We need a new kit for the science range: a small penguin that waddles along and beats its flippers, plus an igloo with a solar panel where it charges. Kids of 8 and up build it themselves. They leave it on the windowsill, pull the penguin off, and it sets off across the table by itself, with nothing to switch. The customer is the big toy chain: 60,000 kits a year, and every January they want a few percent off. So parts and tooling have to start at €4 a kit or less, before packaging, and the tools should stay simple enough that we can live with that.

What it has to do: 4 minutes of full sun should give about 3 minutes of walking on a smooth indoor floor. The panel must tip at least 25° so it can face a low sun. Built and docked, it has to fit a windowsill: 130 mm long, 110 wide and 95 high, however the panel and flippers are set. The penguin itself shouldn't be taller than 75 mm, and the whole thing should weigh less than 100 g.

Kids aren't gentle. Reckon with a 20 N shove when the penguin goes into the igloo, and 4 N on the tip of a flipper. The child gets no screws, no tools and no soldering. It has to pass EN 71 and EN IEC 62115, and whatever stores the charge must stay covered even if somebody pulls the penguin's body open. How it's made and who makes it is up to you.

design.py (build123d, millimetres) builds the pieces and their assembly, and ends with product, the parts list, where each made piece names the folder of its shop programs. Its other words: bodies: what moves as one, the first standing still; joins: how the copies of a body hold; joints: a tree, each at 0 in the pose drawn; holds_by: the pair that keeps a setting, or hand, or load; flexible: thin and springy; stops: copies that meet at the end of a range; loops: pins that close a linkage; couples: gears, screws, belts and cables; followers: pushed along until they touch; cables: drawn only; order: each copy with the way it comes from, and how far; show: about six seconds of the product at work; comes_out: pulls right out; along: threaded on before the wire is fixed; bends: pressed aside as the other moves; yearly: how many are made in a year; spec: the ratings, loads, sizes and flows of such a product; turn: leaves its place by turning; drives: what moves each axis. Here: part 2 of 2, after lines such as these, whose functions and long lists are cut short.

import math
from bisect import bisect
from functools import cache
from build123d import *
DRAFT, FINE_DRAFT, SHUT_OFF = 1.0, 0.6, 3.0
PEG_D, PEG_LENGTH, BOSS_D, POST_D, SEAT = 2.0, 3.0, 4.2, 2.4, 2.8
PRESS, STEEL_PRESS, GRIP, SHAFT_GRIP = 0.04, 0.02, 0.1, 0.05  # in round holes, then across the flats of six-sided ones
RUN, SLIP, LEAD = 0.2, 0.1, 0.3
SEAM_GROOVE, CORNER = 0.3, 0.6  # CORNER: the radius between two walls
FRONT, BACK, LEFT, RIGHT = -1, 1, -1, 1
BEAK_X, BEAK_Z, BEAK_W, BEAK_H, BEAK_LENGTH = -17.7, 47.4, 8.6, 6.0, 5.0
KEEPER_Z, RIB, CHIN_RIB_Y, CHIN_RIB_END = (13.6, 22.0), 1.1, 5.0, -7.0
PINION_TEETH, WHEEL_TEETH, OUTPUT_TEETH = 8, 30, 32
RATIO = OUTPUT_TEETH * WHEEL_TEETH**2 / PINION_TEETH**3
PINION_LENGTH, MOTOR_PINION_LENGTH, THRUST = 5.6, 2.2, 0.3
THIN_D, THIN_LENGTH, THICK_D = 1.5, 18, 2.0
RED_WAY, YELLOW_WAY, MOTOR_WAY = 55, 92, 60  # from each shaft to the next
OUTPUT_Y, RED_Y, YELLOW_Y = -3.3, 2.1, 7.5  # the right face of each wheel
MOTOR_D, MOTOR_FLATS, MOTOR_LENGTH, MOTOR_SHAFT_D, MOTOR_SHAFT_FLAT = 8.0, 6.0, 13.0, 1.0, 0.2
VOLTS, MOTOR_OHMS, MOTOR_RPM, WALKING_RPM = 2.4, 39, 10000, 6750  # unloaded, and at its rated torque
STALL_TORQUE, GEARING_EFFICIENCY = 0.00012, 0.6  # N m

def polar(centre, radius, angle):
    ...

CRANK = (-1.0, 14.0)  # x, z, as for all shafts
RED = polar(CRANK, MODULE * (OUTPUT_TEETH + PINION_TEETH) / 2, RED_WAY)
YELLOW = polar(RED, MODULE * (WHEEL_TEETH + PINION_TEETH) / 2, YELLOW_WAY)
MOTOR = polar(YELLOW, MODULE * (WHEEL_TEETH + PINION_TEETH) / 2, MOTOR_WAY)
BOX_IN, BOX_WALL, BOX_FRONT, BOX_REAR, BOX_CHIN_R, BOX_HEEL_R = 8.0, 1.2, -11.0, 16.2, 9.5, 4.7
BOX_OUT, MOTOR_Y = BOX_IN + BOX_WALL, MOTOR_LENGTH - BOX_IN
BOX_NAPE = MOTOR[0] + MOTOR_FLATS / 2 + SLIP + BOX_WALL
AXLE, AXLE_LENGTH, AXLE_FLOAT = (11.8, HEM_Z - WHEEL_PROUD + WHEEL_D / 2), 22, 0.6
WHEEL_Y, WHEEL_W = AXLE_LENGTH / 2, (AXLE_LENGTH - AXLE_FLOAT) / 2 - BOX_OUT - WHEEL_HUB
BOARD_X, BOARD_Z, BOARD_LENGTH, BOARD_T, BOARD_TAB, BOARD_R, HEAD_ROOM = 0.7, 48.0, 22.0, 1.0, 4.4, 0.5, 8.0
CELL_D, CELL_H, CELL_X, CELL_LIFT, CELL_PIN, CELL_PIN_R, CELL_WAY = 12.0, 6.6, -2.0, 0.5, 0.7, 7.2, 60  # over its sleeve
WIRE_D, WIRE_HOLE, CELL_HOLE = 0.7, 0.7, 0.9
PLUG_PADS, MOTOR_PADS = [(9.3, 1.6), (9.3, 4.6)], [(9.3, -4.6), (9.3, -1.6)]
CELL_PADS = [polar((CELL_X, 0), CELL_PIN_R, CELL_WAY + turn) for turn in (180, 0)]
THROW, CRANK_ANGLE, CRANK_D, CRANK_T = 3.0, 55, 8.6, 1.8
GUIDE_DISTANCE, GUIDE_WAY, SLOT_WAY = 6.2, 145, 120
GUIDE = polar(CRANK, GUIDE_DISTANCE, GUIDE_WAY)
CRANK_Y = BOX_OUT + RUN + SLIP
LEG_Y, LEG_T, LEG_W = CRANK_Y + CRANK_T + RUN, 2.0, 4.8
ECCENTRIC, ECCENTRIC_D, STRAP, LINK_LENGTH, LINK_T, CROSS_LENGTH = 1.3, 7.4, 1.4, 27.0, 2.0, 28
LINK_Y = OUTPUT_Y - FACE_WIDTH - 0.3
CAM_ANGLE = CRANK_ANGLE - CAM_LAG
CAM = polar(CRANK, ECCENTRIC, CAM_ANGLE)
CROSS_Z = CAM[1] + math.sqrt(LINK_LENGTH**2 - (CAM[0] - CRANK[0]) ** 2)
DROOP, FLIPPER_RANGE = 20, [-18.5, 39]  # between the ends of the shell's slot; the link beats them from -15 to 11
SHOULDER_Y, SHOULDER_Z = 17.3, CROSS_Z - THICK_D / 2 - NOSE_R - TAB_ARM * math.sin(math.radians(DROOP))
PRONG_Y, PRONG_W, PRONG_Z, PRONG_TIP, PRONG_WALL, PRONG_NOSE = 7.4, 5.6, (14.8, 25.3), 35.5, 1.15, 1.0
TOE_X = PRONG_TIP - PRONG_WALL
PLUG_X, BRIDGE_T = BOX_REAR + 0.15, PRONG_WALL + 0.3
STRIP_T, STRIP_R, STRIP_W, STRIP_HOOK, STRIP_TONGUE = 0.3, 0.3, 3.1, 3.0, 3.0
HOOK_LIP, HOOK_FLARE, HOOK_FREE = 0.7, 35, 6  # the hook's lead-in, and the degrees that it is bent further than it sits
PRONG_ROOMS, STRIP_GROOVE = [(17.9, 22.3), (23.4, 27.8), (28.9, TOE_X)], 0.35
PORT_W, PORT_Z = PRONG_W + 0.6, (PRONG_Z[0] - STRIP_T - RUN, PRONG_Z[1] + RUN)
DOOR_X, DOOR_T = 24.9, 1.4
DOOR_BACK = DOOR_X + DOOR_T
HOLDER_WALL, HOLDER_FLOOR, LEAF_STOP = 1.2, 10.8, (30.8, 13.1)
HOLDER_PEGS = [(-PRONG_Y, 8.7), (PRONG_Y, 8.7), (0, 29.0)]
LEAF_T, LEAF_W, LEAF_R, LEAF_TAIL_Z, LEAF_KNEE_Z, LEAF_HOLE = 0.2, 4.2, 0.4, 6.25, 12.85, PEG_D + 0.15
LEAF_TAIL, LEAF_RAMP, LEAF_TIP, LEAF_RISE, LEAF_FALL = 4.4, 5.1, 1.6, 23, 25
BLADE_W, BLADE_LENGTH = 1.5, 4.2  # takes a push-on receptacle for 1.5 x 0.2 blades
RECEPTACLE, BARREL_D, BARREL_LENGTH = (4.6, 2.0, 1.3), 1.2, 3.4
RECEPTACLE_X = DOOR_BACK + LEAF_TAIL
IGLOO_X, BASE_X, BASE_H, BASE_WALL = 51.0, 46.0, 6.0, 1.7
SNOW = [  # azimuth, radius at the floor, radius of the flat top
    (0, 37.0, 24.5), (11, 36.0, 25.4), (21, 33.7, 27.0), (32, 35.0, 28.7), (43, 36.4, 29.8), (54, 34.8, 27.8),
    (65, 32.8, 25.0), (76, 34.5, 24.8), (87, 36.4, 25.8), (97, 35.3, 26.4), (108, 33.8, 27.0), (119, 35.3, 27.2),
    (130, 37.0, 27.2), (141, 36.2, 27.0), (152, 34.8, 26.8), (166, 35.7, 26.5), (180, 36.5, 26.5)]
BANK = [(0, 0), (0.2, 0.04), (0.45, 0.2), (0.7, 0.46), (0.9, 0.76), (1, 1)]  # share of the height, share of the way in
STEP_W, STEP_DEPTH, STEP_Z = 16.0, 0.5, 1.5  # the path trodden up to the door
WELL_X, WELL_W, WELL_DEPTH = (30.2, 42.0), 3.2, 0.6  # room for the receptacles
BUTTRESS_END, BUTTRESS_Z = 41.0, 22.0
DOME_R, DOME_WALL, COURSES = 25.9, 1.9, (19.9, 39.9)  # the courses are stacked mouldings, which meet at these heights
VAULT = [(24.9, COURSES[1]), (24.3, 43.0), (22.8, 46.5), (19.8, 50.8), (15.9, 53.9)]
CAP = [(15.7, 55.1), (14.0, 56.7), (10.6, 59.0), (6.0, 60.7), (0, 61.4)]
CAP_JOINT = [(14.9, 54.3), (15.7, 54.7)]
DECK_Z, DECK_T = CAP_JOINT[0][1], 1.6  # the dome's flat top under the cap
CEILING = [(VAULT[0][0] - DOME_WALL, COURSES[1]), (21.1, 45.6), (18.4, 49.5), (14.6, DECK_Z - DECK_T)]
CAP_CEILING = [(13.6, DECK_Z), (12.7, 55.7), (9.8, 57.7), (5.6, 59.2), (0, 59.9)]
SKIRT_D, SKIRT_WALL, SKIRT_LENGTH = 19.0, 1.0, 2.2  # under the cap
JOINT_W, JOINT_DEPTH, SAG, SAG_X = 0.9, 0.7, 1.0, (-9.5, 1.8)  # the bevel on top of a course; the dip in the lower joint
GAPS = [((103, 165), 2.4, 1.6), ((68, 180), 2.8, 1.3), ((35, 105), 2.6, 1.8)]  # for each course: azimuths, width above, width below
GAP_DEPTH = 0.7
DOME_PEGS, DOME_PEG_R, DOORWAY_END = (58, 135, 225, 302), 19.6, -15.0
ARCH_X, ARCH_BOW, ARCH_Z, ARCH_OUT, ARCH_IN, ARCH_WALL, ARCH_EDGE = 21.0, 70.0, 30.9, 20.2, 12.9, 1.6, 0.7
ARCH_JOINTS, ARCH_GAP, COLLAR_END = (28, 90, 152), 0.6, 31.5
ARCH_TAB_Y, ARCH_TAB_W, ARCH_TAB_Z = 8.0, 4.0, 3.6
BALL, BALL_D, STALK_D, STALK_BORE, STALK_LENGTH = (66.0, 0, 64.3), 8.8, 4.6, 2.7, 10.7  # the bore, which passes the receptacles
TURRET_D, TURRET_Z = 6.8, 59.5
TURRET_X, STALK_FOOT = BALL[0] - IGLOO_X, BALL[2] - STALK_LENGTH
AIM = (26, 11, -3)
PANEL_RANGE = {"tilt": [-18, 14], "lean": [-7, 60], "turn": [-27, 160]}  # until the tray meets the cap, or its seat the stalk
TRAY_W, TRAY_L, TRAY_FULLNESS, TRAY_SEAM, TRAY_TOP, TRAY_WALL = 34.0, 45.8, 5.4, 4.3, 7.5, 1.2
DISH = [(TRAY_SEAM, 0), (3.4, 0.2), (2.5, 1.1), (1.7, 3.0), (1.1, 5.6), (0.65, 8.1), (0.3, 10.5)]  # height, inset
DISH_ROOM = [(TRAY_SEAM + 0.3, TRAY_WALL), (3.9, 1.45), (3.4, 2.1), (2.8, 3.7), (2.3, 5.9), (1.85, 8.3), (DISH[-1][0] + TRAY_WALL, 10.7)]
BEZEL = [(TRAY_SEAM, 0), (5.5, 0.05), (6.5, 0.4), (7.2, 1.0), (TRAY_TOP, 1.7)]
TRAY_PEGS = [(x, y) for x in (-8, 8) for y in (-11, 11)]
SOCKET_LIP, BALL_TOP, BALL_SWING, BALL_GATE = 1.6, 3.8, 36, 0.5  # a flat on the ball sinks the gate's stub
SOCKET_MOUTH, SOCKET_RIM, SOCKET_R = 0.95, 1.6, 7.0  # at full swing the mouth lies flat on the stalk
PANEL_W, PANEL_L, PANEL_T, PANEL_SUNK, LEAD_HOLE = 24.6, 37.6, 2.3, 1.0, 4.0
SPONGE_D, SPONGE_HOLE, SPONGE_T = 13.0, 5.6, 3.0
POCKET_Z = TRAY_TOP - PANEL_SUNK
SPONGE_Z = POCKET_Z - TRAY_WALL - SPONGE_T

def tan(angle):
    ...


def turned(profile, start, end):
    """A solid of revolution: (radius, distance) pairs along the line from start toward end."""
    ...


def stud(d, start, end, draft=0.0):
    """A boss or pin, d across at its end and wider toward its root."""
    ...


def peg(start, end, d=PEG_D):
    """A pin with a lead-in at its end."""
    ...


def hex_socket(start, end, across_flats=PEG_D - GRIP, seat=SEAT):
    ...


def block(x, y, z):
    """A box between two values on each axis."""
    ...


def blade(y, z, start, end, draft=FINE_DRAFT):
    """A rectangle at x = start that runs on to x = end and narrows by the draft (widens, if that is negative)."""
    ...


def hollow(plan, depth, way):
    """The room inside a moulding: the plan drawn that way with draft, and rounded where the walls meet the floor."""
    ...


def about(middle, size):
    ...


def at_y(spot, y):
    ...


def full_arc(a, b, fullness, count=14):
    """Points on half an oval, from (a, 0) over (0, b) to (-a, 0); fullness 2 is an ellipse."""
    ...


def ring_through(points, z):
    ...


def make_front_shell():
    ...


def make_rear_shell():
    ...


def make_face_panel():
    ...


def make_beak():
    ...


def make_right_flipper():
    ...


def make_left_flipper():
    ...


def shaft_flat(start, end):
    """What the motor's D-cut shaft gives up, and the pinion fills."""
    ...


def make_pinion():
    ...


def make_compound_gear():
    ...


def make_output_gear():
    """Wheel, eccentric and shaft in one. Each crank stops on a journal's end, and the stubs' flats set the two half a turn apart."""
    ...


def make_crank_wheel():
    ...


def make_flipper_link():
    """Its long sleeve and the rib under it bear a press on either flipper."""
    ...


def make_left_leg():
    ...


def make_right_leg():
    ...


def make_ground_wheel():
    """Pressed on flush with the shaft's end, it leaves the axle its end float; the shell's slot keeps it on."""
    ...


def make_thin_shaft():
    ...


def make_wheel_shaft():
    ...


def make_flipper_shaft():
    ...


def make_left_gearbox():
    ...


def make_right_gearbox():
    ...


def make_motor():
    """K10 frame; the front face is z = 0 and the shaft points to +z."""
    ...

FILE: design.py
def make_motor_shaft():
    with BuildPart() as shaft:
        add(peg((0, 0, 1.55 - MOTOR_LENGTH), (0, 0, MOTOR_PINION_LENGTH + THRUST), MOTOR_SHAFT_D))
        add(shaft_flat(THRUST, MOTOR_LENGTH), mode=Mode.SUBTRACT)
    return shaft.part


def board_outline():
    x, y, tab, tip = BOARD_LENGTH / 2, BOX_IN - SLIP, BOARD_TAB / 2, BOX_OUT + 0.3
    quarter = [(x, y - 1.5), (x - 1.5, y), (tab, y), (tab, tip)]
    half = quarter + [(-a, b) for a, b in quarter[::-1]]
    return half + [(-a, -b) for a, b in half]


@cache
def make_board():
    with BuildPart() as board:
        with BuildSketch():
            Polygon(board_outline(), align=None)
            fillet(vertices().filter_by(lambda v: abs(abs(v.X) - BOARD_TAB / 2) < 0.01 and abs(v.Y) < BOX_IN), BOARD_R)
            with Locations(PLUG_PADS + MOTOR_PADS):
                Circle(WIRE_HOLE / 2, mode=Mode.SUBTRACT)
            with Locations(CELL_PADS):
                Circle(CELL_HOLE / 2, mode=Mode.SUBTRACT)
        extrude(amount=BOARD_T)
    return board.part


def make_cell():
    """Two 20 mAh button cells in one insulating sleeve; their two pins stand clear of the cans, and hold them off the board."""
    with BuildPart() as cell:
        with Locations((0, 0, CELL_LIFT)):
            Cylinder(CELL_D / 2, CELL_H, align=(Align.CENTER, Align.CENTER, Align.MIN))
        fillet(cell.edges().filter_by(GeomType.CIRCLE), 0.5)
        for way, top in ((-1, CELL_LIFT + 1), (1, CELL_LIFT + CELL_H - 0.6)):
            add(block((way * (CELL_D / 2 - 0.5), way * (CELL_PIN_R + 0.5)), about(0, 1.4), (top - 0.3, top)))
            add([stud(d, (way * CELL_PIN_R, 0, top), (way * CELL_PIN_R, 0, end)) for d, end in ((CELL_PIN, -BOARD_T - 1.2), (CELL_HOLE + SLIP, 0))])
    return cell.part


def make_receptacle():
    """A push-on crimp receptacle, along x from its mouth; its spring jaws grip the blade."""
    length, width, height = RECEPTACLE
    with BuildPart() as receptacle:
        add(block((0, length), about(0, width), about(0, height)))
        add(stud(BARREL_D, (length, 0, 0), (length + BARREL_LENGTH, 0, 0)))
        add(block((0, BLADE_LENGTH + RUN), about(0, BLADE_W), about(0, LEAF_T - STEEL_PRESS)), mode=Mode.SUBTRACT)
    return receptacle.part


@cache
def make_plug():
    height, head_x = PRONG_Z[1] - PRONG_Z[0], BOX_REAR - BOX_WALL - 0.15
    with BuildPart() as plug:
        with BuildSketch(Plane.XY.offset(PRONG_Z[0])) as plan:
            with Locations([(PLUG_X, y * PRONG_Y) for y in (LEFT, RIGHT)]):
                Rectangle(PRONG_TIP - PLUG_X, PRONG_W, align=(Align.MIN, Align.CENTER))
            with Locations((PLUG_X, 0)):  # bridge and T-shaped tongue
                Rectangle(BRIDGE_T, 2 * PRONG_Y, align=(Align.MIN, Align.CENTER))
                Rectangle(PLUG_X - head_x, PRONG_WALL + 0.3, align=(Align.MAX, Align.CENTER))
            with Locations((head_x, 0)):
                Rectangle(PRONG_WALL + 0.2, 8, align=(Align.MAX, Align.CENTER))
            fillet(vertices(), CORNER - SLIP)
        extrude(amount=height, taper=FINE_DRAFT)
        with BuildSketch(Plane.XY.offset(PRONG_Z[0])):  # toes guard the strips' ends
            add(plan.sketch_local)
            split(bisect_by=Plane.YZ.offset(TOE_X))
        extrude(amount=-STRIP_T)
        with BuildSketch(Plane.XZ):
            with Locations((PRONG_TIP, PRONG_Z[1])):
                Rectangle(2 * PRONG_NOSE, 2 * PRONG_NOSE)
            with Locations((PRONG_TIP - PRONG_NOSE, PRONG_Z[1] - PRONG_NOSE)):
                Circle(PRONG_NOSE + 0.01, mode=Mode.SUBTRACT)
        extrude(amount=12, both=True, mode=Mode.SUBTRACT)
        for front, rear in PRONG_ROOMS:  # three rooms in each prong; the walls between them back its strip
            for y in (LEFT, RIGHT):
                with BuildSketch(Plane(((front + rear) / 2, y * PRONG_Y, PRONG_Z[0])), mode=Mode.PRIVATE) as room:
                    RectangleRounded(rear - front, STRIP_W + RUN, CORNER + RUN)
                add(hollow(room.sketch, height - PRONG_WALL, (0, 0, 1)), mode=Mode.SUBTRACT)
        with BuildSketch(Plane.XY.offset(PRONG_Z[0])):  # grooves in which the gearbox's rear wall traps the strips
            with Locations([(PLUG_X, y * PRONG_Y) for y in (LEFT, RIGHT)]):
                Rectangle(2 * STRIP_GROOVE, STRIP_W + RUN)
        extrude(amount=height, taper=-FINE_DRAFT, mode=Mode.SUBTRACT)
    return plug.part


def bent_strip(corners, thickness, radius, width):
    """A strip along a line of (x, z) corners, which is its middle, bent to that inner radius."""
    with BuildPart() as strip:
        with BuildSketch(Plane.XZ):
            with BuildLine():
                FilletPolyline(corners, radius=radius + thickness / 2)
            trace(line_width=thickness)
        extrude(amount=width / 2, both=True)
    return strip.part


STRIP_TOP = PRONG_Z[1] - PRONG_Z[0] + RUN + STRIP_T / 2
STRIP_RUN = TOE_X - PLUG_X - STRIP_T / 2 - CORNER
HOOK_KNEE = (STRIP_HOOK - HOOK_LIP, STRIP_TOP - RUN)
STRIP_LINE = [(STRIP_HOOK, HOOK_KNEE[1] + HOOK_LIP * tan(HOOK_FLARE)), HOOK_KNEE, (0, STRIP_TOP), (0, -STRIP_T / 2),
              (STRIP_RUN, -STRIP_T / 2), (STRIP_RUN, STRIP_TONGUE)]


@cache
def make_plug_contact():
    """Its hook springs onto the prong's root and holds it up against the underside; behind the toe it turns up into the prong, so that no end is bare."""
    with BuildPart() as contact:
        add(bent_strip(STRIP_LINE, STRIP_T, STRIP_R, STRIP_W))
    return contact.part


LEAF_CREST = polar((LEAF_T / 2, LEAF_KNEE_Z), LEAF_RAMP, LEAF_RISE)
LEAF_LINE = [(LEAF_TAIL + BLADE_LENGTH, LEAF_TAIL_Z), (LEAF_T / 2, LEAF_TAIL_Z), (LEAF_T / 2, LEAF_KNEE_Z), LEAF_CREST, polar(LEAF_CREST, LEAF_TIP, -LEAF_FALL)]


@cache
def make_dock_contact():
    with BuildPart() as contact:
        add(bent_strip(LEAF_LINE, LEAF_T, LEAF_R, LEAF_W))
        add(stud(LEAF_HOLE, (-1, 0, HOLDER_PEGS[0][1]), (1, 0, HOLDER_PEGS[0][1])), mode=Mode.SUBTRACT)
        add([block((LEAF_TAIL, LEAF_TAIL + BLADE_LENGTH), (y * BLADE_W / 2, y * LEAF_W), about(LEAF_TAIL_Z, 1)) for y in (LEFT, RIGHT)], mode=Mode.SUBTRACT)
    return contact.part


def port_plan(side, wall=0.0):
    """The room behind a port, with the leaf under the prong; or the wall round it."""
    with BuildSketch(Plane.YZ.offset(DOOR_BACK)) as plan:
        with Locations((side * PRONG_Y, (HOLDER_FLOOR + PORT_Z[1]) / 2)):
            RectangleRounded(PORT_W + 2 * wall, PORT_Z[1] - HOLDER_FLOOR + 2 * wall, CORNER + 0.15 + wall)
    return plan.sketch


@cache
def make_contact_holder():
    depth, low, back = PRONG_TIP - DOOR_BACK, HOLDER_PEGS[0][1] - BOSS_D / 2 - SLIP, DOOR_BACK + HOLDER_WALL
    half_width = PRONG_Y + PORT_W / 2 + HOLDER_WALL + 0.35
    with BuildPart() as holder:
        with BuildSketch(Plane.YZ.offset(DOOR_BACK)):
            with Locations((0, low)):
                Rectangle(2 * (half_width + CORNER), HOLDER_PEGS[2][1] + 2.5 - low, align=(Align.CENTER, Align.MIN))
            fillet(vertices().group_by(Axis.Y)[-1], 5)
        extrude(amount=HOLDER_WALL)
        for y in (LEFT, RIGHT):
            extrude(port_plan(y, HOLDER_WALL), depth + HOLDER_WALL, dir=(1, 0, 0), taper=FINE_DRAFT)
        shoulder = faces().filter_by(Plane.YZ).filter_by_position(Axis.X, *about(back, SLIP))[0]
        fillet([edge for wire in shoulder.inner_wires() for edge in wire.edges()], CORNER)
        add(block((DOOR_X, 2 * DOOR_BACK), about(0, 2 * half_width), (0, ARCH_Z + ARCH_IN)), mode=Mode.INTERSECT)
        add([stud(BOSS_D - 0.1, (DOOR_BACK, y, z), (DOOR_BACK + PEG_LENGTH + 0.5, y, z), DRAFT) for y, z in HOLDER_PEGS])
        for y in (LEFT, RIGHT):
            add(hollow(port_plan(y), depth, (1, 0, 0)), mode=Mode.SUBTRACT)
            add(block((DOOR_BACK, DOOR_BACK + LEAF_T), about(y * PRONG_Y, LEAF_W + RUN), (low, HOLDER_FLOOR + 1)), mode=Mode.SUBTRACT)
            add(blade(about(y * PRONG_Y, RIB + RUN), (HOLDER_FLOOR - 0.5, LEAF_STOP[1]), PRONG_TIP + 0.5, LEAF_STOP[0]))  # the leaf's stop
        add([hex_socket((DOOR_BACK + LEAF_T * bool(y), y, z), (DOOR_BACK + PEG_LENGTH + 0.5, y, z)) for y, z in HOLDER_PEGS], mode=Mode.SUBTRACT)
    return holder.part


# ================================================================ igloo
def round_dome(radius, azimuth, z):
    x, y = polar((0, 0), radius, azimuth)
    return Vector(-x, -y, z)


def wall_radius(z):
    return DOME_R + (VAULT[0][0] - DOME_R) * (z - BASE_H) / (COURSES[1] - BASE_H)


@cache
def snow_bank(inset=0.0):
    """The drift as a solid, that far under its skin, and deeper under the step."""
    rows = SNOW + [(360 - a, b, c) for a, b, c in SNOW[-2:0:-1]]
    rings = []
    for up, inward in BANK:
        points = [round_dome(b + (c - b) * inward - inset * (1 + STEP_DEPTH * (min(a, 360 - a) < 15)), a, 0) for a, b, c in rows]
        rings.append(ring_through([(BASE_X + p.X, p.Y) for p in points], up * (BASE_H - inset)))
    return Solid.make_loft(rings)


def dome_pegs(z):
    return [round_dome(DOME_PEG_R, a, z) for a in DOME_PEGS]


def post_plan(d):
    """Four posts for the pegs between the courses, each tied to the wall by a rib."""
    with BuildSketch() as plan:
        for a in DOME_PEGS:
            with Locations(round_dome(DOME_PEG_R, a, 0)):
                Circle(d / 2)
                Rectangle(DOME_R - DOME_PEG_R, RIB, rotation=a, align=(Align.MAX, Align.CENTER))
    return plan.sketch


def course_plan(wall, post_d):
    """The room inside a course, at the lower joint."""
    with BuildSketch() as plan:
        Circle(wall_radius(COURSES[0]) - wall)
        add(post_plan(post_d), mode=Mode.SUBTRACT)
        fillet(vertices().filter_by(lambda v: min((Vector(v) - p).length for p in dome_pegs(0)) < BOSS_D + 1), CORNER + RUN)
    return plan.sketch


def step():
    """The shallow path up the drift, over which the docked penguin's rump lies."""
    with BuildPart() as path:
        add(web([(STEP_Z, 0, DOOR_X - RIB, STEP_W), (BASE_H + 1, 0, DOOR_X - RIB + LEAD, STEP_W + 2 * LEAD)]))
        add(Pos(STEP_DEPTH, 0, -STEP_DEPTH) * snow_bank(), mode=Mode.SUBTRACT)
    return path.part


def wells():
    return [block(WELL_X, about(y * PRONG_Y, WELL_W), (BASE_H - WELL_DEPTH, BASE_H)) for y in (LEFT, RIGHT)]


def web(levels):
    """An upright rib on the centre line, through its (z, front, rear, thickness) at the bottom and at the top."""
    return Solid.make_loft([Wire.make_polygon([(a, -t / 2, z), (b, -t / 2, z), (b, t / 2, z), (a, t / 2, z)]) for z, a, b, t in levels], ruled=True)


def wall_cone(low, high, grow=0.0):
    """The igloo's plain outside between two heights."""
    return turned([(wall_radius(z) + grow, z) for z in (low, high)], (0, 0, 0), (0, 0, 1))


def under_joint():
    """All that lies under the lower joint, which dips once on each side."""
    z, far = COURSES[0], 2 * DOME_R
    with BuildPart() as under:
        with BuildSketch(Plane.XZ):
            with BuildLine():
                Spline((SAG_X[0], z), (sum(SAG_X) / 2, z - SAG), (SAG_X[1], z), tangents=((1, 0), (1, 0)))
                Polyline((SAG_X[1], z), (far, z), (far, -1), (-far, -1), (-far, z), (SAG_X[0], z))
            make_face()
        extrude(amount=far, both=True)
    return under.part


def joint_bevel():
    """What the lowest course's top edge gives up."""
    sections = []
    for a in range(26, 335, 4):
        share = (round_dome(wall_radius(COURSES[0]), a, 0).X - SAG_X[0]) / (SAG_X[1] - SAG_X[0])
        z = COURSES[0] - SAG * math.sin(math.pi * share) ** 2 * (0 < share < 1)
        corners = [(-1.4, 0.4), (1, 0.4), (1, -2)]
        sections.append(Wire.make_polygon([round_dome(wall_radius(z) + out * JOINT_DEPTH, a, z + up * JOINT_W) for out, up in corners]))
    return Solid.make_loft(sections)


def cove():
    """Rounds the corner where the drift, which falls away toward the rear, meets the wall."""
    sections = []
    for a in range(24, 337, 8):
        plumb = Axis(round_dome(DOME_R, a, 0) + (IGLOO_X, 0, 0), (0, 0, 1))
        z = max(spot.Z for spot, _ in snow_bank().find_intersection_points(plumb))
        top, middle, toe, heel = (round_dome(DOME_R + out * CORNER, a, z + up * CORNER) for out, up in ((-0.4, 1.5), (0.25, 0.25), (1.5, -0.9), (-1, -0.9)))
        sections.append(Wire([Edge.make_three_point_arc(top, middle, toe), Edge.make_line(toe, heel), Edge.make_line(heel, top)]))
    return Solid.make_loft(sections)


@cache
def make_snow_base():
    """The drift, and on it the lowest course of blocks."""
    igloo, foot, jamb = Pos(IGLOO_X, 0, 0), DOOR_BACK + HOLDER_WALL + 0.05, 2 * (ARCH_IN + ARCH_WALL + SLIP)
    with BuildPart() as room:
        add(hollow(Pos(0, 0, COURSES[0]) * course_plan(DOME_WALL, POST_D), COURSES[0] - BASE_H, (0, 0, -1)))
        add(web([(BASE_H, -DOME_R - 2, DOORWAY_END, jamb), (ARCH_Z, -DOME_R - 2, DOORWAY_END, jamb + 2 * LEAD)]))
    with BuildPart() as base:
        add([snow_bank(), igloo * wall_cone(BASE_H / 2, COURSES[0] + 1), igloo * cove()])
        add(igloo * under_joint(), mode=Mode.INTERSECT)
        add([igloo * cut for cut in (joint_bevel(), *block_gaps(0), room.part)], mode=Mode.SUBTRACT)
        add([snow_bank(BASE_WALL), step(), *wells()], mode=Mode.SUBTRACT)
        add([igloo * peg(p, p + Vector(0, 0, PEG_LENGTH)) for p in dome_pegs(COURSES[0])])
        # a buttress takes the push of docking off the contact holder's pegs
        add(web([(BASE_H, foot, BUTTRESS_END, BASE_WALL - 0.2), (BUTTRESS_Z, foot + RUN, foot + 3, BASE_WALL - 0.6)]))
        add([block((DOOR_X + PRESS / 2, DOOR_BACK - PRESS / 2), about(y * ARCH_TAB_Y, ARCH_TAB_W - PRESS), (0, 10)) for y in (LEFT, RIGHT)], mode=Mode.SUBTRACT)
    return base.part


def dome_solid(grow=0.0, low=BASE_H):
    """The dome's plain outside below the cap."""
    with BuildPart() as solid:
        with BuildSketch(Plane.XZ):
            with BuildLine():
                vault = [(r + grow, z + grow * k / 4) for k, (r, z) in enumerate(VAULT)]
                Spline(vault)
                Polyline(vault[-1], (0, vault[-1][1]), (0, low), (wall_radius(low) + grow, low), vault[0])
            make_face()
        revolve(axis=Axis.Z)
    return solid.part


def dome_room(grow=0.0):
    with BuildPart() as room:
        with BuildSketch(Plane.XZ):
            with BuildLine():
                ceiling = [(r + grow, z + grow * k / 3) for k, (r, z) in enumerate(CEILING)]
                Spline(ceiling)
                Polyline(ceiling[-1], (0, ceiling[-1][1]), (0, COURSES[1]), ceiling[0])
            make_face()
        revolve(axis=Axis.Z)
    return room.part


def arch_plan(radius, low=0.0, splay=0.0):
    """A round-headed opening, across x; its jambs are splayed by that angle."""
    y, z = polar((0, ARCH_Z), radius, splay)
    foot = y + (z - low) * tan(splay)
    with BuildSketch(Plane.YZ) as plan:
        with BuildLine():
            ThreePointArc((-y, z), (0, ARCH_Z + radius), (y, z))
            Polyline((y, z), (foot, low), (-foot, low), (-y, z))
        make_face()
    return plan.sketch.faces()[0]


def arch_prism(radius, start, end, draft=0.0, low=0.0, splay=0.0):
    """That opening from x = start to end; it widens by the draft."""
    ends = [Pos(x, 0, 0) * arch_plan(radius + abs(x - start) * tan(draft), low, splay).outer_wire() for x in (start, end)]
    return Solid.make_loft(ends, ruled=True)


def doorway(start=-DOME_R - 3):
    return arch_prism(ARCH_IN + ARCH_WALL + SLIP, start, DOORWAY_END, splay=SHUT_OFF + DRAFT)


def vee(spot, outward, sideways, width, depth):
    """The section of a V-shaped joint in a face at that spot."""
    return Wire.make_polygon([spot - outward * depth, spot + outward * depth + sideways * width, spot + outward * depth - sideways * width])


def block_gaps(course):
    """The upright joints of one course, which narrow toward its foot."""
    ends = [(BASE_H + SLIP, COURSES[0] + 1), (COURSES[0] - SAG - 1, COURSES[1] + 1), (COURSES[1] - 1,)][course]
    line = [(wall_radius(z), z) for z in ends] + [*VAULT[1:-1], (VAULT[-1][0] - 0.3, VAULT[-1][1] + 0.2)] * (course == 2)
    azimuths, above, below = GAPS[course]
    gaps = []
    for a in sorted({*azimuths, *(360 - a for a in azimuths)}):
        sections = []
        for k, (r, z) in enumerate(line):
            slope = 45 * k / (len(line) - 1) * (len(line) > 2)
            outward = round_dome(math.cos(math.radians(slope)), a, math.sin(math.radians(slope)))
            sections.append(vee(round_dome(r, a, z), outward, round_dome(1, a + 90, 0), below + (above - below) * k / (len(line) - 1), GAP_DEPTH))
        gaps.append(Solid.make_loft(sections))
    return gaps


@cache
def make_block_course():
    """The middle course: the base's pegs enter its four tubes from below, the dome's from above."""
    low, top = COURSES[0] - SAG - 1, COURSES[1]
    with BuildPart() as course:
        add(wall_cone(low, top))
        chamfer(edges().group_by(Axis.Z)[-1], JOINT_DEPTH, JOINT_W, reference=faces().sort_by(Axis.Z)[-1])
        extrude(Pos(0, 0, low) * course_plan(DOME_WALL + LEAD, BOSS_D - RUN), top - low, taper=FINE_DRAFT, mode=Mode.SUBTRACT)
        add([under_joint(), *block_gaps(1), doorway()], mode=Mode.SUBTRACT)
        for z, way in zip(COURSES, (1, -1)):
            add([hex_socket(p, p + Vector(0, 0, way * 3 * PEG_LENGTH)) for p in dome_pegs(z)], mode=Mode.SUBTRACT)
    return course.part


@cache
def make_dome():
    """The top course, with the panel's post."""
    foot, depth = Vector(TURRET_X, 0, STALK_FOOT), TURRET_Z - STALK_FOOT
    mouth = STALK_D - GRIP + 2 * depth * tan(FINE_DRAFT)
    with BuildPart() as post:
        add(stud(TURRET_D, foot - (0, 0, 4), foot + (0, 0, depth), FINE_DRAFT))
        fillet(edges().group_by(Axis.Z)[-1], LEAD)
    with BuildPart() as room:
        add(dome_room())
        extrude(Pos(0, 0, COURSES[1]) * post_plan(POST_D), DECK_Z - COURSES[1], taper=-FINE_DRAFT, mode=Mode.SUBTRACT)
    with BuildPart() as dome:
        with BuildSketch(Plane.XZ):
            with BuildLine():
                Spline(VAULT)
                Polyline(VAULT[-1], CAP_JOINT[0], (0, DECK_Z), (0, COURSES[1]), VAULT[0])
            make_face()
        revolve(axis=Axis.Z)
        add(block_gaps(2), mode=Mode.SUBTRACT)
        add(post.part)
        add([room.part, doorway()], mode=Mode.SUBTRACT)
        for z, flats in ((STALK_FOOT, STALK_D - GRIP), (TURRET_Z, mouth)):  # the stalk's socket
            with BuildSketch(Plane((TURRET_X, 0, z))):
                RegularPolygon(flats / 2, 8, major_radius=False)
        loft(ruled=True, mode=Mode.SUBTRACT)
        add(stud(STALK_BORE + LEAD, foot - (0, 0, 4), foot, DRAFT), mode=Mode.SUBTRACT)
        with BuildSketch(Plane.XY.offset(DECK_Z)):  # twelve flats grip the cap's skirt
            RegularPolygon((SKIRT_D - GRIP) / 2, 12, major_radius=False, rotation=15)
        extrude(amount=-DECK_T, mode=Mode.SUBTRACT)
        add([peg(p, p - Vector(0, 0, PEG_LENGTH)) for p in dome_pegs(COURSES[1])])
    return dome.part


def cap_room(grow=0.0):
    with BuildPart() as room:
        with BuildSketch(Plane.XZ):
            with BuildLine():
                ceiling = [(r + grow * r / CAP_CEILING[0][0], z + grow * k / 4) for k, (r, z) in enumerate(CAP_CEILING)]
                Spline(ceiling, tangents=((-0.4, 1), (-1, 0)), tangent_scalars=(1, 1))
                Polyline(ceiling[-1], (0, DECK_Z), ceiling[0])
            make_face()
        revolve(axis=Axis.Z)
    return room.part

@cache
def make_roof_cap():
    with BuildPart() as cap:
        with BuildSketch(Plane.XZ):
            with BuildLine():
                Spline(CAP, tangents=((-0.7, 0.72), (-1, 0)), tangent_scalars=(1, 1))
                Polyline(CAP[-1], (0, DECK_Z), *CAP_JOINT, CAP[0])
            make_face()
        revolve(axis=Axis.Z)
        add([cap_room(), stud(TURRET_D + 2 * RUN, (TURRET_X, 0, CAP[-1][1]), (TURRET_X, 0, DECK_Z), DRAFT)], mode=Mode.SUBTRACT)
        with BuildSketch(Plane.XZ):
            r, root, end = SKIRT_D / 2, CAP_CEILING[2][1] + 1, DECK_Z - SKIRT_LENGTH
            Polygon((r + SLIP, root), (r, DECK_Z), (r, end + LEAD), (r - LEAD, end), (r - SKIRT_WALL, end), (r - SKIRT_WALL - SLIP, root), align=None)
        revolve(axis=Axis.Z)
    return cap.part


def arch_front(inset=0.0):
    """The bowed front of the arch, as a solid behind it."""
    return Solid.make_cylinder(ARCH_BOW - inset, 70, Plane((ARCH_X + ARCH_BOW, 0, -5)))


def arch_ring(inset=0.0):
    """The blocks' common outline, that far under their skin."""
    with BuildPart() as ring:
        add(arch_prism(ARCH_OUT - inset, ARCH_X - 1, 40, DRAFT))
        add(arch_prism(ARCH_IN + inset + 0.15, ARCH_X - 1, 40, -FINE_DRAFT, -1), mode=Mode.SUBTRACT)
        add(arch_front(inset), mode=Mode.INTERSECT)
    return ring.part


def port(side):
    """An opening in the door; its edges are broken toward the penguin."""
    ring = lambda x, more: Wire.make_polygon([(x, side * PRONG_Y + a * (PORT_W / 2 + more), PORT_Z[b > 0] + b * more) for a, b in ((-1, -1), (1, -1), (1, 1), (-1, 1))])
    return Solid.make_loft([ring(DOOR_X, LEAD), ring(DOOR_X + LEAD, 0), ring(DOOR_BACK, 0)], ruled=True)


def niche(radius, floor, mouth):
    """A round-headed room whose floor lies at that x, rounded where its wall meets the floor."""
    with BuildPart() as room:
        add(arch_prism(radius, floor, mouth, FINE_DRAFT, -1))
        fillet(faces().sort_by_distance((2 * floor - mouth, 0, ARCH_Z))[0].edges().filter_by(lambda edge: edge.center().Z > 0), CORNER)
    return room.part


def arch_heel():
    """What the arch's foot gives up to the cove between drift and wall."""
    return turned([(DOME_R + CORNER + 1, BASE_H - 1), (DOME_R - 1, BASE_H + CORNER + 1)], (IGLOO_X, 0, 0), (IGLOO_X, 0, 1))


@cache
def make_arch():
    cuts = [block((0, 50), (-30, 30), about(COURSES[0], ARCH_GAP))]
    cuts += [Pos(0, 0, ARCH_Z) * Rot(a, 0, 0) * block((0, 50), (5, 30), about(0, ARCH_GAP)) for a in ARCH_JOINTS]
    with BuildPart() as blocks:
        add(arch_ring())
        add(cuts, mode=Mode.SUBTRACT)
    with BuildPart() as room:
        add(arch_prism(ARCH_OUT - ARCH_WALL, ARCH_X, 41, DRAFT))
        add(arch_prism(ARCH_IN + ARCH_WALL + 0.1, ARCH_X, 41, -FINE_DRAFT, -1), mode=Mode.SUBTRACT)
        add(arch_front(ARCH_WALL), mode=Mode.INTERSECT)
        fillet(faces().sort_by(Axis.X)[0].edges().filter_by(lambda edge: edge.center().Z > 1), ARCH_EDGE)
    with BuildPart() as arch:
        for stone in blocks.solids():
            shown = [e for e in stone.edges() if e.center().X < 39 and e.center().Z > 1]
            add(stone.fillet(ARCH_EDGE, [e for e in shown if abs(e.center().Z - ARCH_Z) >= 0.01 or e.geom_type == GeomType.CIRCLE]))
        add(arch_ring(ARCH_EDGE - 0.15))
        add([room.part, Pos(IGLOO_X, 0, 0) * dome_solid(SLIP, -1), arch_heel()], mode=Mode.SUBTRACT)
        add(arch_prism(ARCH_IN + 0.9, DOOR_X - CORNER, DOOR_BACK) - niche(ARCH_IN + 0.15, DOOR_X, ARCH_X))
        with BuildPart(mode=Mode.ADD):  # the collar that enters the dome
            add(arch_prism(ARCH_IN + ARCH_WALL + 0.02, DOOR_X + 0.5, COLLAR_END, -FINE_DRAFT))
            add(niche(ARCH_IN - 0.2, DOOR_BACK, COLLAR_END), mode=Mode.SUBTRACT)
        with BuildSketch(Plane.XZ):
            Polygon((0, -2), (50, -2), (50, BASE_H + (50 - DOOR_BACK) * tan(FINE_DRAFT)), (DOOR_BACK, BASE_H), (0, BASE_H), align=None)
        extrude(amount=30, both=True, mode=Mode.SUBTRACT)
        for y in (LEFT, RIGHT):
            add(port(y), mode=Mode.SUBTRACT)
            add(block((DOOR_X, DOOR_BACK), about(y * ARCH_TAB_Y, ARCH_TAB_W), (BASE_H, ARCH_TAB_Z)))
        add([peg((DOOR_BACK, y, z), (DOOR_BACK + PEG_LENGTH + 0.3, y, z)) for y, z in HOLDER_PEGS])
    return arch.part


# ================================================================ panel; the stalk and the tray are built about the ball's centre
@cache
def make_stalk():
    """A ball on a tube, through which the panel's leads go down."""
    r, bore = BALL_D / 2, STALK_BORE / 2
    with BuildPart() as stalk:
        Sphere(r)
        add(turned([(STALK_D / 2 + STALK_LENGTH * tan(FINE_DRAFT), 0), (STALK_D / 2, STALK_LENGTH - LEAD), (STALK_D / 2 - SLIP, STALK_LENGTH)], (0, 0, 0), (0, 0, -1)))
        add(turned([(bore, -STALK_LENGTH), (bore + STALK_LENGTH * tan(FINE_DRAFT), 0), (bore + RUN, BALL_TOP)], (0, 0, 0), (0, 0, 1)), mode=Mode.SUBTRACT)
        split(bisect_by=Plane.XY.offset(BALL_TOP), keep=Keep.BOTTOM)
        split(bisect_by=Plane.YZ.offset(r - BALL_GATE), keep=Keep.BOTTOM)
    return stalk.part


def tray_body(rows):
    rings = []
    for z, less in rows:
        half = full_arc(TRAY_W / 2 - less, TRAY_L / 2 - less, TRAY_FULLNESS, 24)
        rings.append(ring_through(half[:-1] + [(-x, -y) for x, y in half[:-1]], z))
    return Solid.make_loft(rings)


@cache
def make_tray_bottom():
    r, floor = BALL_D / 2, DISH_ROOM[-1][0]
    lip = (math.sqrt(r**2 - SOCKET_LIP**2), -SOCKET_LIP)
    mouth = polar(lip, SOCKET_MOUTH, BALL_SWING - 90)
    with BuildPart() as tray:
        add(tray_body(DISH))
        add(tray_body(DISH_ROOM), mode=Mode.SUBTRACT)
        add(turned([lip, mouth, polar(mouth, SOCKET_RIM, BALL_SWING), (SOCKET_R, floor - TRAY_WALL / 2)], (0, 0, 0), (0, 0, 1)))
        add(turned([(r - SLIP, -0.9), (r + SLIP, 0), (r + RUN, 3)], (0, 0, 0), (0, 0, 1)), mode=Mode.SUBTRACT)
        Sphere(r, mode=Mode.SUBTRACT)
        add([stud(BOSS_D, (x, y, floor - RUN), (x, y, POCKET_Z - TRAY_WALL), DRAFT) for x, y in TRAY_PEGS])
        add([hex_socket((x, y, POCKET_Z - TRAY_WALL), (x, y, floor + RUN)) for x, y in TRAY_PEGS], mode=Mode.SUBTRACT)
    return tray.part


@cache
def make_tray_top():
    ceiling = POCKET_Z - TRAY_WALL
    with BuildPart() as tray:
        add(tray_body(BEZEL))
        add(block(about(0, 2 * TRAY_W), about(0, 2 * TRAY_L), about(TRAY_SEAM, 2 * SEAM_GROOVE)) - tray_body([(z, SEAM_GROOVE) for z in about(TRAY_SEAM, 2)]), mode=Mode.SUBTRACT)
        add(tray_body([(TRAY_SEAM, TRAY_WALL + SEAM_GROOVE), (ceiling, TRAY_WALL + SEAM_GROOVE + 1)]), mode=Mode.SUBTRACT)
        with BuildSketch(Plane.XY.offset(POCKET_Z)):
            RectangleRounded(PANEL_W + RUN, PANEL_L + RUN, 0.6)
        extrude(amount=PANEL_SUNK, mode=Mode.SUBTRACT)
        add(stud(LEAD_HOLE, (0, 0, TRAY_TOP), (0, 0, 0)), mode=Mode.SUBTRACT)
        add([peg((x, y, ceiling), (x, y, ceiling - PEG_LENGTH)) for x, y in TRAY_PEGS])
    return tray.part


@cache
def make_sponge():
    """A self-adhesive ring under the tray's top. The ball squeezes it by a third, so it keeps the ball in its seat and the panel where it is set."""
    with BuildPart() as sponge:
        with BuildSketch():
            Circle(SPONGE_D / 2)
            Circle(SPONGE_HOLE / 2, mode=Mode.SUBTRACT)
        extrude(amount=SPONGE_T)
    return sponge.part


def make_solar_panel():
    with BuildPart() as panel:
        with BuildSketch():
            RectangleRounded(PANEL_W, PANEL_L, 0.6)
        extrude(amount=PANEL_SUNK + 0.4)
        with BuildSketch(Plane.XY.offset(PANEL_SUNK + 0.4)):
            RectangleRounded(PANEL_W - 1, PANEL_L - 1, 1.6)
        extrude(amount=PANEL_T - PANEL_SUNK - 0.4)
        fillet(panel.edges().group_by(Axis.Z)[-1], 0.85)
    return panel.part


# ================================================================ places
def on_shaft(spot, y, angle=0.0):
    """A piece built along z, laid on a shaft with its z pointing to the left."""
    return Pos(at_y(spot, y)) * Rot(90, 0, 0) * Rot(0, 0, angle)


def meshed(angle, count, way, mate_count):
    """How a gear stands whose mate, at that angle, has it in that direction."""
    return way + 180 + 180 / mate_count - (angle - way) * count / mate_count


def direction(a, b):
    return math.degrees(math.atan2(b[1] - a[1], b[0] - a[0]))


RED_ANGLE = meshed(CAM_ANGLE, OUTPUT_TEETH, RED_WAY, PINION_TEETH)
YELLOW_ANGLE = meshed(RED_ANGLE, WHEEL_TEETH, YELLOW_WAY, PINION_TEETH)
MOTOR_ANGLE = meshed(YELLOW_ANGLE, WHEEL_TEETH, MOTOR_WAY, PINION_TEETH)
PIN = {LEFT: polar(CRANK, THROW, CRANK_ANGLE), RIGHT: polar(CRANK, THROW, CRANK_ANGLE + 180)}
CROSS = (CRANK[0], CROSS_Z)
TRAY = Pos(BALL) * Rot(*AIM)

if __name__ == "__main__":
    assembly = Compound(children=[
        make_snow_base(),  # Snow base-1
        Pos(IGLOO_X, 0, 0) * make_block_course(),  # Block course-1
        Pos(IGLOO_X, 0, 0) * make_dome(),  # Dome-1
        Pos(IGLOO_X, 0, 0) * make_roof_cap(),  # Roof cap-1
        make_arch(),  # Arch-1
        make_contact_holder(),  # Contact holder-1
        *[Pos(DOOR_BACK, y * PRONG_Y, 0) * make_dock_contact() for y in (LEFT, RIGHT)],  # Dock contact
        *[Pos(RECEPTACLE_X, y * PRONG_Y, LEAF_TAIL_Z) * make_receptacle() for y in (LEFT, RIGHT)],  # Receptacle
        Pos(BALL) * make_stalk(),  # Stalk-1
        TRAY * make_tray_bottom(),  # Tray bottom-1
        TRAY * make_tray_top(),  # Tray top-1
        TRAY * Pos(0, 0, SPONGE_Z) * make_sponge(),  # Sponge-1
        TRAY * Pos(0, 0, POCKET_Z) * make_solar_panel(),  # Solar panel-1
        make_front_shell(),  # Front shell-1
        make_rear_shell(),  # Rear shell-1
        make_face_panel(),  # Face panel-1
        Plane((BEAK_X, 0, BEAK_Z), (0, 1, 0), (-1, 0, 0)).location * make_beak(),  # Beak-1
        Pos(0, -SHOULDER_Y, SHOULDER_Z) * Rot(DROOP, 0, 0) * make_left_flipper(),  # Left flipper-1
        Pos(0, SHOULDER_Y, SHOULDER_Z) * Rot(-DROOP, 0, 0) * make_right_flipper(),  # Right flipper-1
        make_left_gearbox(),  # Left gearbox-1
        make_right_gearbox(),  # Right gearbox-1
        make_plug(),  # Plug-1
        *[Pos(PLUG_X + 0.02, y * PRONG_Y, PRONG_Z[0]) * make_plug_contact() for y in (LEFT, RIGHT)],  # Plug contact
        Pos(at_y(MOTOR, MOTOR_Y)) * Rot(-90, 0, 0) * make_motor(),  # Motor-1
        on_shaft(MOTOR, MOTOR_Y, MOTOR_ANGLE) * Rot(180, 0, 0) * make_motor_shaft(),  # Motor shaft-1
        on_shaft(MOTOR, MOTOR_Y + THRUST + MOTOR_PINION_LENGTH, MOTOR_ANGLE) * make_pinion(),  # Pinion-1
        on_shaft(YELLOW, YELLOW_Y, YELLOW_ANGLE) * make_compound_gear(),  # Yellow gear-1
        on_shaft(RED, RED_Y, RED_ANGLE) * make_compound_gear(),  # Red gear-1
        *[on_shaft(shaft, THIN_LENGTH / 2) * make_thin_shaft() for shaft in (RED, YELLOW)],  # Thin shaft
        on_shaft(CRANK, OUTPUT_Y, CAM_ANGLE) * make_output_gear(),  # Output gear-1
        on_shaft(CRANK, -CRANK_Y, CRANK_ANGLE) * make_crank_wheel(),  # Crank wheel-1
        on_shaft(CRANK, CRANK_Y, CRANK_ANGLE) * Rot(0, 180, 0) * make_crank_wheel(),  # Crank wheel-2
        on_shaft(PIN[LEFT], -LEG_Y, direction(PIN[LEFT], GUIDE) - SLOT_WAY) * make_left_leg(),  # Left leg-1
        on_shaft(PIN[RIGHT], LEG_Y, direction(PIN[RIGHT], GUIDE) - SLOT_WAY) * make_right_leg(),  # Right leg-1
        on_shaft(CAM, LINK_Y, direction(CAM, CROSS)) * make_flipper_link(),  # Flipper link-1
        on_shaft(CROSS, CROSS_LENGTH / 2) * make_flipper_shaft(),  # Flipper shaft-1
        on_shaft(AXLE, AXLE_LENGTH / 2) * make_wheel_shaft(),  # Wheel shaft-1
        *[Pos(at_y(AXLE, y * WHEEL_Y)) * Rot(90 * y, 0, 0) * make_ground_wheel() for y in (LEFT, RIGHT)],  # Ground wheel
        Pos(BOARD_X, 0, BOARD_Z) * make_board(),  # Board-1
        Pos(BOARD_X + CELL_X, 0, BOARD_Z + BOARD_T) * Rot(0, 0, CELL_WAY) * make_cell(),  # Cell-1
    ])

WHITE, BLACK, ORANGE = "#f2f2f4 plastic", "#1c1c1e plastic", "#f5a81c plastic"


def moulded(folder, finish, material="ABS"):
    return {"folder": folder, "material": material, "finish": finish}


def hinge(name, on, shaft, y=0.0):
    return {"name": name, "type": "hinge", "on": on, "moves": name, "at": at_y(shaft, y), "axis": [0, -1, 0]}


def put(*copies, way=None, travel=0):
    return {"put": list(copies), "from": way, "travel": travel} if way else {"put": list(copies)}


def lead(colour, *through):
    return {"d": WIRE_D, "finish": f"{colour} plastic", "through": list(through)}


def panel_lead(side, colour):
    y, down, barrel = side * (WIRE_D / 2 + 0.05), [0, 0, -1], RECEPTACLE_X + RECEPTACLE[0] + BARREL_LENGTH
    return lead(
        colour, ["tray", tuple((TRAY * Pos(0, y, POCKET_Z)).position), [-v for v in TRAY_UP]],
        *[["igloo", [BALL[0], y, z], down] for z in (BALL[2] + 1.8, STALK_FOOT - 3)],
        ["igloo", [IGLOO_X + 8, side * PRONG_Y / 2, 22], [-0.4, 0, -1]],
        ["igloo", [barrel + 6, side * PRONG_Y, LEAF_TAIL_Z + 2.5], [-1, 0, -0.9]], ["igloo", [barrel, side * PRONG_Y, LEAF_TAIL_Z], [-1, 0, 0]])


def up_the_back(pad, y):
    """A lead's way past the gearbox's nape, round the shell's upper tongue and over the board's rear edge to its pad."""
    x, top = BOARD_X + pad[0], BOARD_Z + BOARD_T
    return [["penguin", [BOX_REAR + 0.8, y, 33.5], [-0.3, 0, 1]], ["penguin", [BOX_NAPE + 1.1, y, 41.5], [-0.1, 0, 1]],
            ["penguin", [x + 4.2, pad[1], top + 0.4], [0, 0, 1]], ["penguin", [x + 2.1, pad[1], top + 2.5], [-1, 0, 0]], ["penguin", [x, pad[1], top], [0, 0, -1]]]


def plug_lead(side, colour):
    hook = [PLUG_X + HOOK_KNEE[0] / 2, side * PRONG_Y, PRONG_Z[1] + RUN / 2 + STRIP_T]
    return lead(colour, ["penguin", hook, [0, 0, 1]], *up_the_back(PLUG_PADS[side == RIGHT], side * 6.3))


def motor_lead(pole, colour):
    x, y = MOTOR_PADS[pole]
    outside = -BOX_OUT - 1.2 - pole
    return lead(
        colour, ["penguin", [MOTOR[0], -BOX_OUT - 0.8, MOTOR[1] + 2 - 4 * pole], [0, -0.6 * pole, 1]],
        ["penguin", [BOARD_X + x, outside, BOARD_Z + BOARD_T + 0.4], [0, 0, 1]], ["penguin", [BOARD_X + x, (outside + y) / 2, BOARD_Z + BOARD_T + 2.5 + 1.5 * pole], [0, 1, 0]],
        ["penguin", [BOARD_X + x, y, BOARD_Z + BOARD_T], [0, 0, -1]])


FROM_FRONT, FROM_LEFT, FROM_RIGHT = [-1, 0, 0], [0, -1, 0], [0, 1, 0]
TRAY_UP = list((Rot(*AIM) * Pos(0, 0, 1)).position)
TRAY_SLOPE = math.degrees(math.acos(TRAY_UP[2]))
CRANK_PEAK = STALL_TORQUE * RATIO * GEARING_EFFICIENCY
CRANK_RATED = CRANK_PEAK * (1 - WALKING_RPM / MOTOR_RPM)
MOTOR_NAME = f"DC micro motor K10, {VOLTS} V, {MOTOR_RPM} rpm, D-cut shaft"
product = {
    "name": "Solar walking penguin toy with igloo dock",
    "yearly": 60000,
    "pieces": {
        "Snow base": moulded("snow_base", WHITE), "Block course": moulded("block_course", WHITE), "Dome": moulded("dome", WHITE),
        "Roof cap": moulded("roof_cap", WHITE), "Arch": moulded("arch", WHITE),
        "Contact holder": moulded("contact_holder", BLACK), "Stalk": moulded("stalk", WHITE),
        "Tray bottom": moulded("tray_bottom", WHITE), "Tray top": moulded("tray_top", WHITE),
        "Face panel": moulded("face_panel", WHITE), "Plug": moulded("plug", WHITE),
        "Front shell": moulded("front_shell", BLACK), "Rear shell": moulded("rear_shell", BLACK),
        "Left flipper": moulded("left_flipper", BLACK), "Right flipper": moulded("right_flipper", BLACK),
        "Left gearbox": moulded("left_gearbox", BLACK), "Right gearbox": moulded("right_gearbox", BLACK),
        "Crank wheel": moulded("crank_wheel", BLACK, "acetal (POM)"), "Flipper link": moulded("flipper_link", BLACK),
        "Ground wheel": moulded("ground_wheel", BLACK),
        "Beak": moulded("beak", ORANGE), "Left leg": moulded("left_leg", ORANGE), "Right leg": moulded("right_leg", ORANGE),
        "Pinion": moulded("pinion", WHITE, "acetal (POM)"), "Output gear": moulded("output_gear", WHITE, "acetal (POM)"),
        "Yellow gear": moulded("compound_gear", "yellow plastic", "acetal (POM)"),
        "Red gear": moulded("compound_gear", "red plastic", "acetal (POM)"),
        "Plug contact": {"folder": "plug_contact", "material": "brass C260", "finish": "nickel"},
        "Dock contact": {"folder": "dock_contact", "material": "phosphor bronze", "finish": "nickel", "flexible": True},
        "Sponge": {"folder": "sponge", "material": "foam", "finish": "white foam"},
        "Board": {"folder": "board", "material": "FR4", "finish": "green"},
        "Thin shaft": {"bought": f"ISO2338 {THIN_D}x{THIN_LENGTH}"},
        "Wheel shaft": {"bought": f"ISO2338 {THIN_D}x{AXLE_LENGTH}"},
        "Flipper shaft": {"bought": f"ISO2338 {THICK_D:g}x{CROSS_LENGTH}"},
        "Motor": {"bought": MOTOR_NAME, "material": "steel", "finish": "zinc steel", "grams": 2.5},
        "Motor shaft": {"bought": MOTOR_NAME, "material": "steel", "finish": "steel", "grams": 0.09},
        "Cell": {"bought": f"NiMH high-rate button pack of two cells, {VOLTS} V 0.02 Ah, sleeved, with solder pins", "material": "steel", "finish": "green plastic", "grams": 2.4},
        "Receptacle": {"bought": f"push-on crimp receptacle for {BLADE_W} x {LEAF_T} blades", "material": "phosphor bronze", "finish": "tin", "grams": 0.06},
        "Solar panel": {"bought": "resin-coated solar panel 3 V 30 mA, six cells, with leads", "material": "epoxy", "finish": "#141c3c plastic", "grams": 4},
    },
    "bodies": {
        "igloo": ["Snow base-1", "Block course-1", "Dome-1", "Roof cap-1", "Arch-1", "Contact holder-1",
                  "Dock contact-1", "Dock contact-2", "Receptacle-1", "Receptacle-2", "Stalk-1"],
        "tray": ["Tray bottom-1", "Tray top-1", "Sponge-1", "Solar panel-1"],
        "penguin": ["Front shell-1", "Rear shell-1", "Face panel-1", "Beak-1", "Left gearbox-1", "Right gearbox-1", "Plug-1",
                    "Plug contact-1", "Plug contact-2", "Motor-1", "Thin shaft-1", "Thin shaft-2", "Board-1", "Cell-1"],
        "rotor": ["Motor shaft-1", "Pinion-1"], "yellow gear": ["Yellow gear-1"], "red gear": ["Red gear-1"],
        "crank": ["Output gear-1", "Crank wheel-1", "Crank wheel-2"],
        "left leg": ["Left leg-1"], "right leg": ["Right leg-1"], "link": ["Flipper link-1", "Flipper shaft-1"],
        "left flipper": ["Left flipper-1"], "right flipper": ["Right flipper-1"],
        "wheels": ["Wheel shaft-1", "Ground wheel-1", "Ground wheel-2"],
    },
    "joins": [
        *[[a, b, "press"] for a, b in [
            ("Block course-1", "Snow base-1"), ("Dome-1", "Block course-1"), ("Roof cap-1", "Dome-1"),
            ("Arch-1", "Snow base-1"), ("Contact holder-1", "Arch-1"), ("Stalk-1", "Dome-1"),
            ("Tray top-1", "Tray bottom-1"), ("Front shell-1", "Rear shell-1"), ("Face panel-1", "Front shell-1"),
            ("Beak-1", "Front shell-1"), ("Right gearbox-1", "Left gearbox-1"),
            ("Thin shaft-1", "Left gearbox-1"), ("Thin shaft-2", "Left gearbox-1"), ("Thin shaft-1", "Right gearbox-1"), ("Thin shaft-2", "Right gearbox-1"),
            ("Pinion-1", "Motor shaft-1"), ("Crank wheel-1", "Output gear-1"), ("Crank wheel-2", "Output gear-1"),
            ("Receptacle-1", "Dock contact-1"), ("Receptacle-2", "Dock contact-2"),
            ("Flipper shaft-1", "Flipper link-1"), ("Ground wheel-1", "Wheel shaft-1"), ("Ground wheel-2", "Wheel shaft-1")]],
        ["Sponge-1", "Tray top-1", "glue"], ["Solar panel-1", "Tray top-1", "glue"], ["Cell-1", "Board-1", "solder"],
    ],
    "joints": [
        {"name": "dock", "type": "slide", "on": "igloo", "moves": "penguin", "at": [DOOR_X, 0, sum(PRONG_Z) / 2], "axis": [-1, 0, 0], "range": [0, 62], "comes_out": True},
        {"name": "panel", "type": "ball", "on": "igloo", "moves": "tray", "at": BALL, "axis": [0, 0, 1],
         "range": PANEL_RANGE, "holds_by": ["Sponge-1", "Stalk-1"]},
        hinge("crank", "penguin", CRANK), hinge("red gear", "penguin", RED, RED_Y), hinge("yellow gear", "penguin", YELLOW, YELLOW_Y),
        hinge("rotor", "penguin", MOTOR), hinge("wheels", "penguin", AXLE),
        hinge("left leg", "crank", PIN[LEFT], -LEG_Y - LEG_T / 2), hinge("right leg", "crank", PIN[RIGHT], LEG_Y + LEG_T / 2),
        hinge("link", "crank", CAM, LINK_Y - LINK_T / 2),
        *[{"name": name, "type": "hinge", "on": "penguin", "moves": name, "at": [0, y * SHOULDER_Y, SHOULDER_Z], "axis": [y, 0, 0], "range": FLIPPER_RANGE}
          for name, y in (("left flipper", LEFT), ("right flipper", RIGHT))],
    ],
    "stops": [{"joint": "dock", "at": 0, "between": ["Plug-1", "Contact holder-1"]},
              *[{"joint": f"{side.lower()} flipper", "at": end, "between": [f"{side} flipper-1", "Front shell-1"]} for side in ("Left", "Right") for end in FLIPPER_RANGE]],
    "loops": [
        *[{"between": [name, "penguin"], "type": "slot", "at": at_y(GUIDE, y * (LEG_Y + LEG_T / 2)), "axis": [0, 1, 0],
           "along": at_y(polar((0, 0), 1, direction(PIN[y], GUIDE)), 0)} for name, y in (("left leg", LEFT), ("right leg", RIGHT))],
        {"between": ["penguin", "link"], "type": "slot", "at": at_y(CROSS, -BOX_IN - BOX_WALL / 2), "axis": [0, 1, 0], "along": [0, 0, 1]},
    ],
    "couples": [
        {"follows": "red gear", "drive": "crank", "ratio": -OUTPUT_TEETH / PINION_TEETH, "between": ["Red gear-1", "Output gear-1"]},
        {"follows": "yellow gear", "drive": "red gear", "ratio": -WHEEL_TEETH / PINION_TEETH, "between": ["Yellow gear-1", "Red gear-1"]},
        {"follows": "rotor", "drive": "yellow gear", "ratio": -WHEEL_TEETH / PINION_TEETH, "between": ["Pinion-1", "Yellow gear-1"]},
    ],
    "followers": [{"joint": f"{side.lower()} flipper", "between": [f"{side} flipper-1", "Flipper shaft-1"], "toward": -1} for side in ("Left", "Right")],
    "bends": [*[[f"Dock contact-{k}", other] for k in (1, 2) for other in (f"Plug contact-{k}", "Plug-1")], ["Sponge-1", "Stalk-1"]],
    # The motor gives 0.12 mN m stalled and 0.039 at 6750 rpm; through 56.25 : 1 at 60 % that is 4.0 and 1.3 mN m at the crank.
    "drives": [{"joint": "crank", "by": ["Motor-1", "Motor shaft-1"], "rated": round(CRANK_RATED, 4), "peak": round(CRANK_PEAK, 4), "speed": round(WALKING_RPM * 6 / RATIO)}],
    # Charge rail: the panel, 3 V and 30 mA, by its two leads and their push-on receptacles to the dock contacts, then by the plug
    # contacts and two leads to J1, J2. Diode D1 passes it to the cell; a full cell stands near the panel's open voltage and takes a trickle.
    # Cell rail: the NiMH pack, 2.4 V, 26 mA walking and 60 mA stalled, through transistor Q1 and by two leads from J3, J4 to the motor.
    # The panel's voltage holds Q1 off, so the penguin rests while it charges and walks when it is pulled off the igloo.
    # The factory solders the penguin's four leads; the panel's receptacles are threaded one by one through the tray's top and the stalk.
    "cables": [panel_lead(LEFT, "black"), panel_lead(RIGHT, "red"), plug_lead(LEFT, "black"), plug_lead(RIGHT, "red"),
               motor_lead(0, "black"), motor_lead(1, "red")],
    "order": [
        {"group": "motor", "steps": [put("Motor-1", "Motor shaft-1"), put("Pinion-1", way=FROM_RIGHT, travel=5)]},
        {"group": "link", "steps": [put("Flipper link-1"), put("Flipper shaft-1", way=FROM_RIGHT, travel=14)]},
        {"group": "plug", "steps": [put("Plug-1"), {"put": ["Plug contact-1", "Plug contact-2"], "path": [[-STRIP_HOOK - 0.3, 0, 0], [0, 0, -13]]}]},
        {"group": "board", "steps": [put("Board-1"), put("Cell-1", way=[0, 0, 1], travel=5)]},
        {"group": "gearbox", "steps": [
            put("Left gearbox-1"),
            *[put(*names, way=FROM_RIGHT, travel=30) for names in [
                ("Thin shaft-1", "Thin shaft-2"), ("@link",), ("Output gear-1",), ("Red gear-1",), ("@motor",), ("Yellow gear-1",),
                ("Wheel shaft-1",), ("@plug",), ("@board",), ("Right gearbox-1",), ("Ground wheel-2", "Crank wheel-2"), ("Right leg-1",)]],
            put("Ground wheel-1", "Crank wheel-1", way=FROM_LEFT, travel=8), put("Left leg-1", way=FROM_LEFT, travel=8)]},
        {"group": "front", "steps": [put("Front shell-1"), put("Face panel-1", way=FROM_FRONT, travel=18), put("Beak-1", way=FROM_FRONT, travel=8)]},
        {"group": "penguin", "steps": [
            put("Rear shell-1"), put("@gearbox", way=FROM_FRONT, travel=40),
            put("Left flipper-1", "Right flipper-1", way=FROM_FRONT, travel=30), put("@front", way=FROM_FRONT, travel=30)]},
        {"group": "lid", "steps": [put("Tray top-1"), put("Sponge-1", way=[-v for v in TRAY_UP], travel=5), put("Solar panel-1", way=TRAY_UP, travel=5)]},
        {"group": "tray", "steps": [
            put("Tray bottom-1"), {**put("Stalk-1", way=TRAY_UP, travel=18), "turn": {"at": BALL, "axis": [-TRAY_UP[1], TRAY_UP[0], 0], "angle": TRAY_SLOPE}},
            put("@lid", way=TRAY_UP, travel=8)]},
        {"group": "door", "steps": [put("Arch-1"), put("Dock contact-1", "Dock contact-2", way=[1, 0, 0], travel=12), put("Contact holder-1", way=[1, 0, 0], travel=14)]},
        {"group": "hut", "steps": [  # wired through its open floor, before the base closes it
            put("Block course-1"), put("Dome-1", way=[0, 0, 1], travel=8), put("Roof cap-1", way=[0, 0, 1], travel=10),
            put("@door", way=FROM_FRONT, travel=20), put("@tray", way=[0, 0, 1], travel=15),
            {"put": ["Receptacle-1", "Receptacle-2"], "path": [[BLADE_LENGTH + 2, 0, 0], [0, 0, -6]]}]},
        put("Snow base-1"), put("@hut", way=[0, 0, 1], travel=25), put("@penguin", way=FROM_FRONT, travel=35),
    ],
    "show": [
        {"move": {"panel.lean": 45}, "seconds": 0.7}, {"move": {"panel.lean": 0}, "seconds": 0.6},
        {"move": {"dock": 14}, "seconds": 0.7},
        {"move": {"dock": 62, "crank": 1080, "wheels": 625}, "seconds": 4, "steady": True},
    ],
    # The flippers carry nothing: the work at their hinge is a moment, 0.3 N mm, twice that of their own weight.
    "spec": {"grams": 80, "volts": VOLTS, "watts": 0.06, "run_hours": 0.05, "use": "toy",
             "work": [{"drive": "crank", "by": "motor", "out": "left flipper", "travel": 25, "newtons": 0.3, "rated": round(1000 * CRANK_RATED, 1)}]},
}
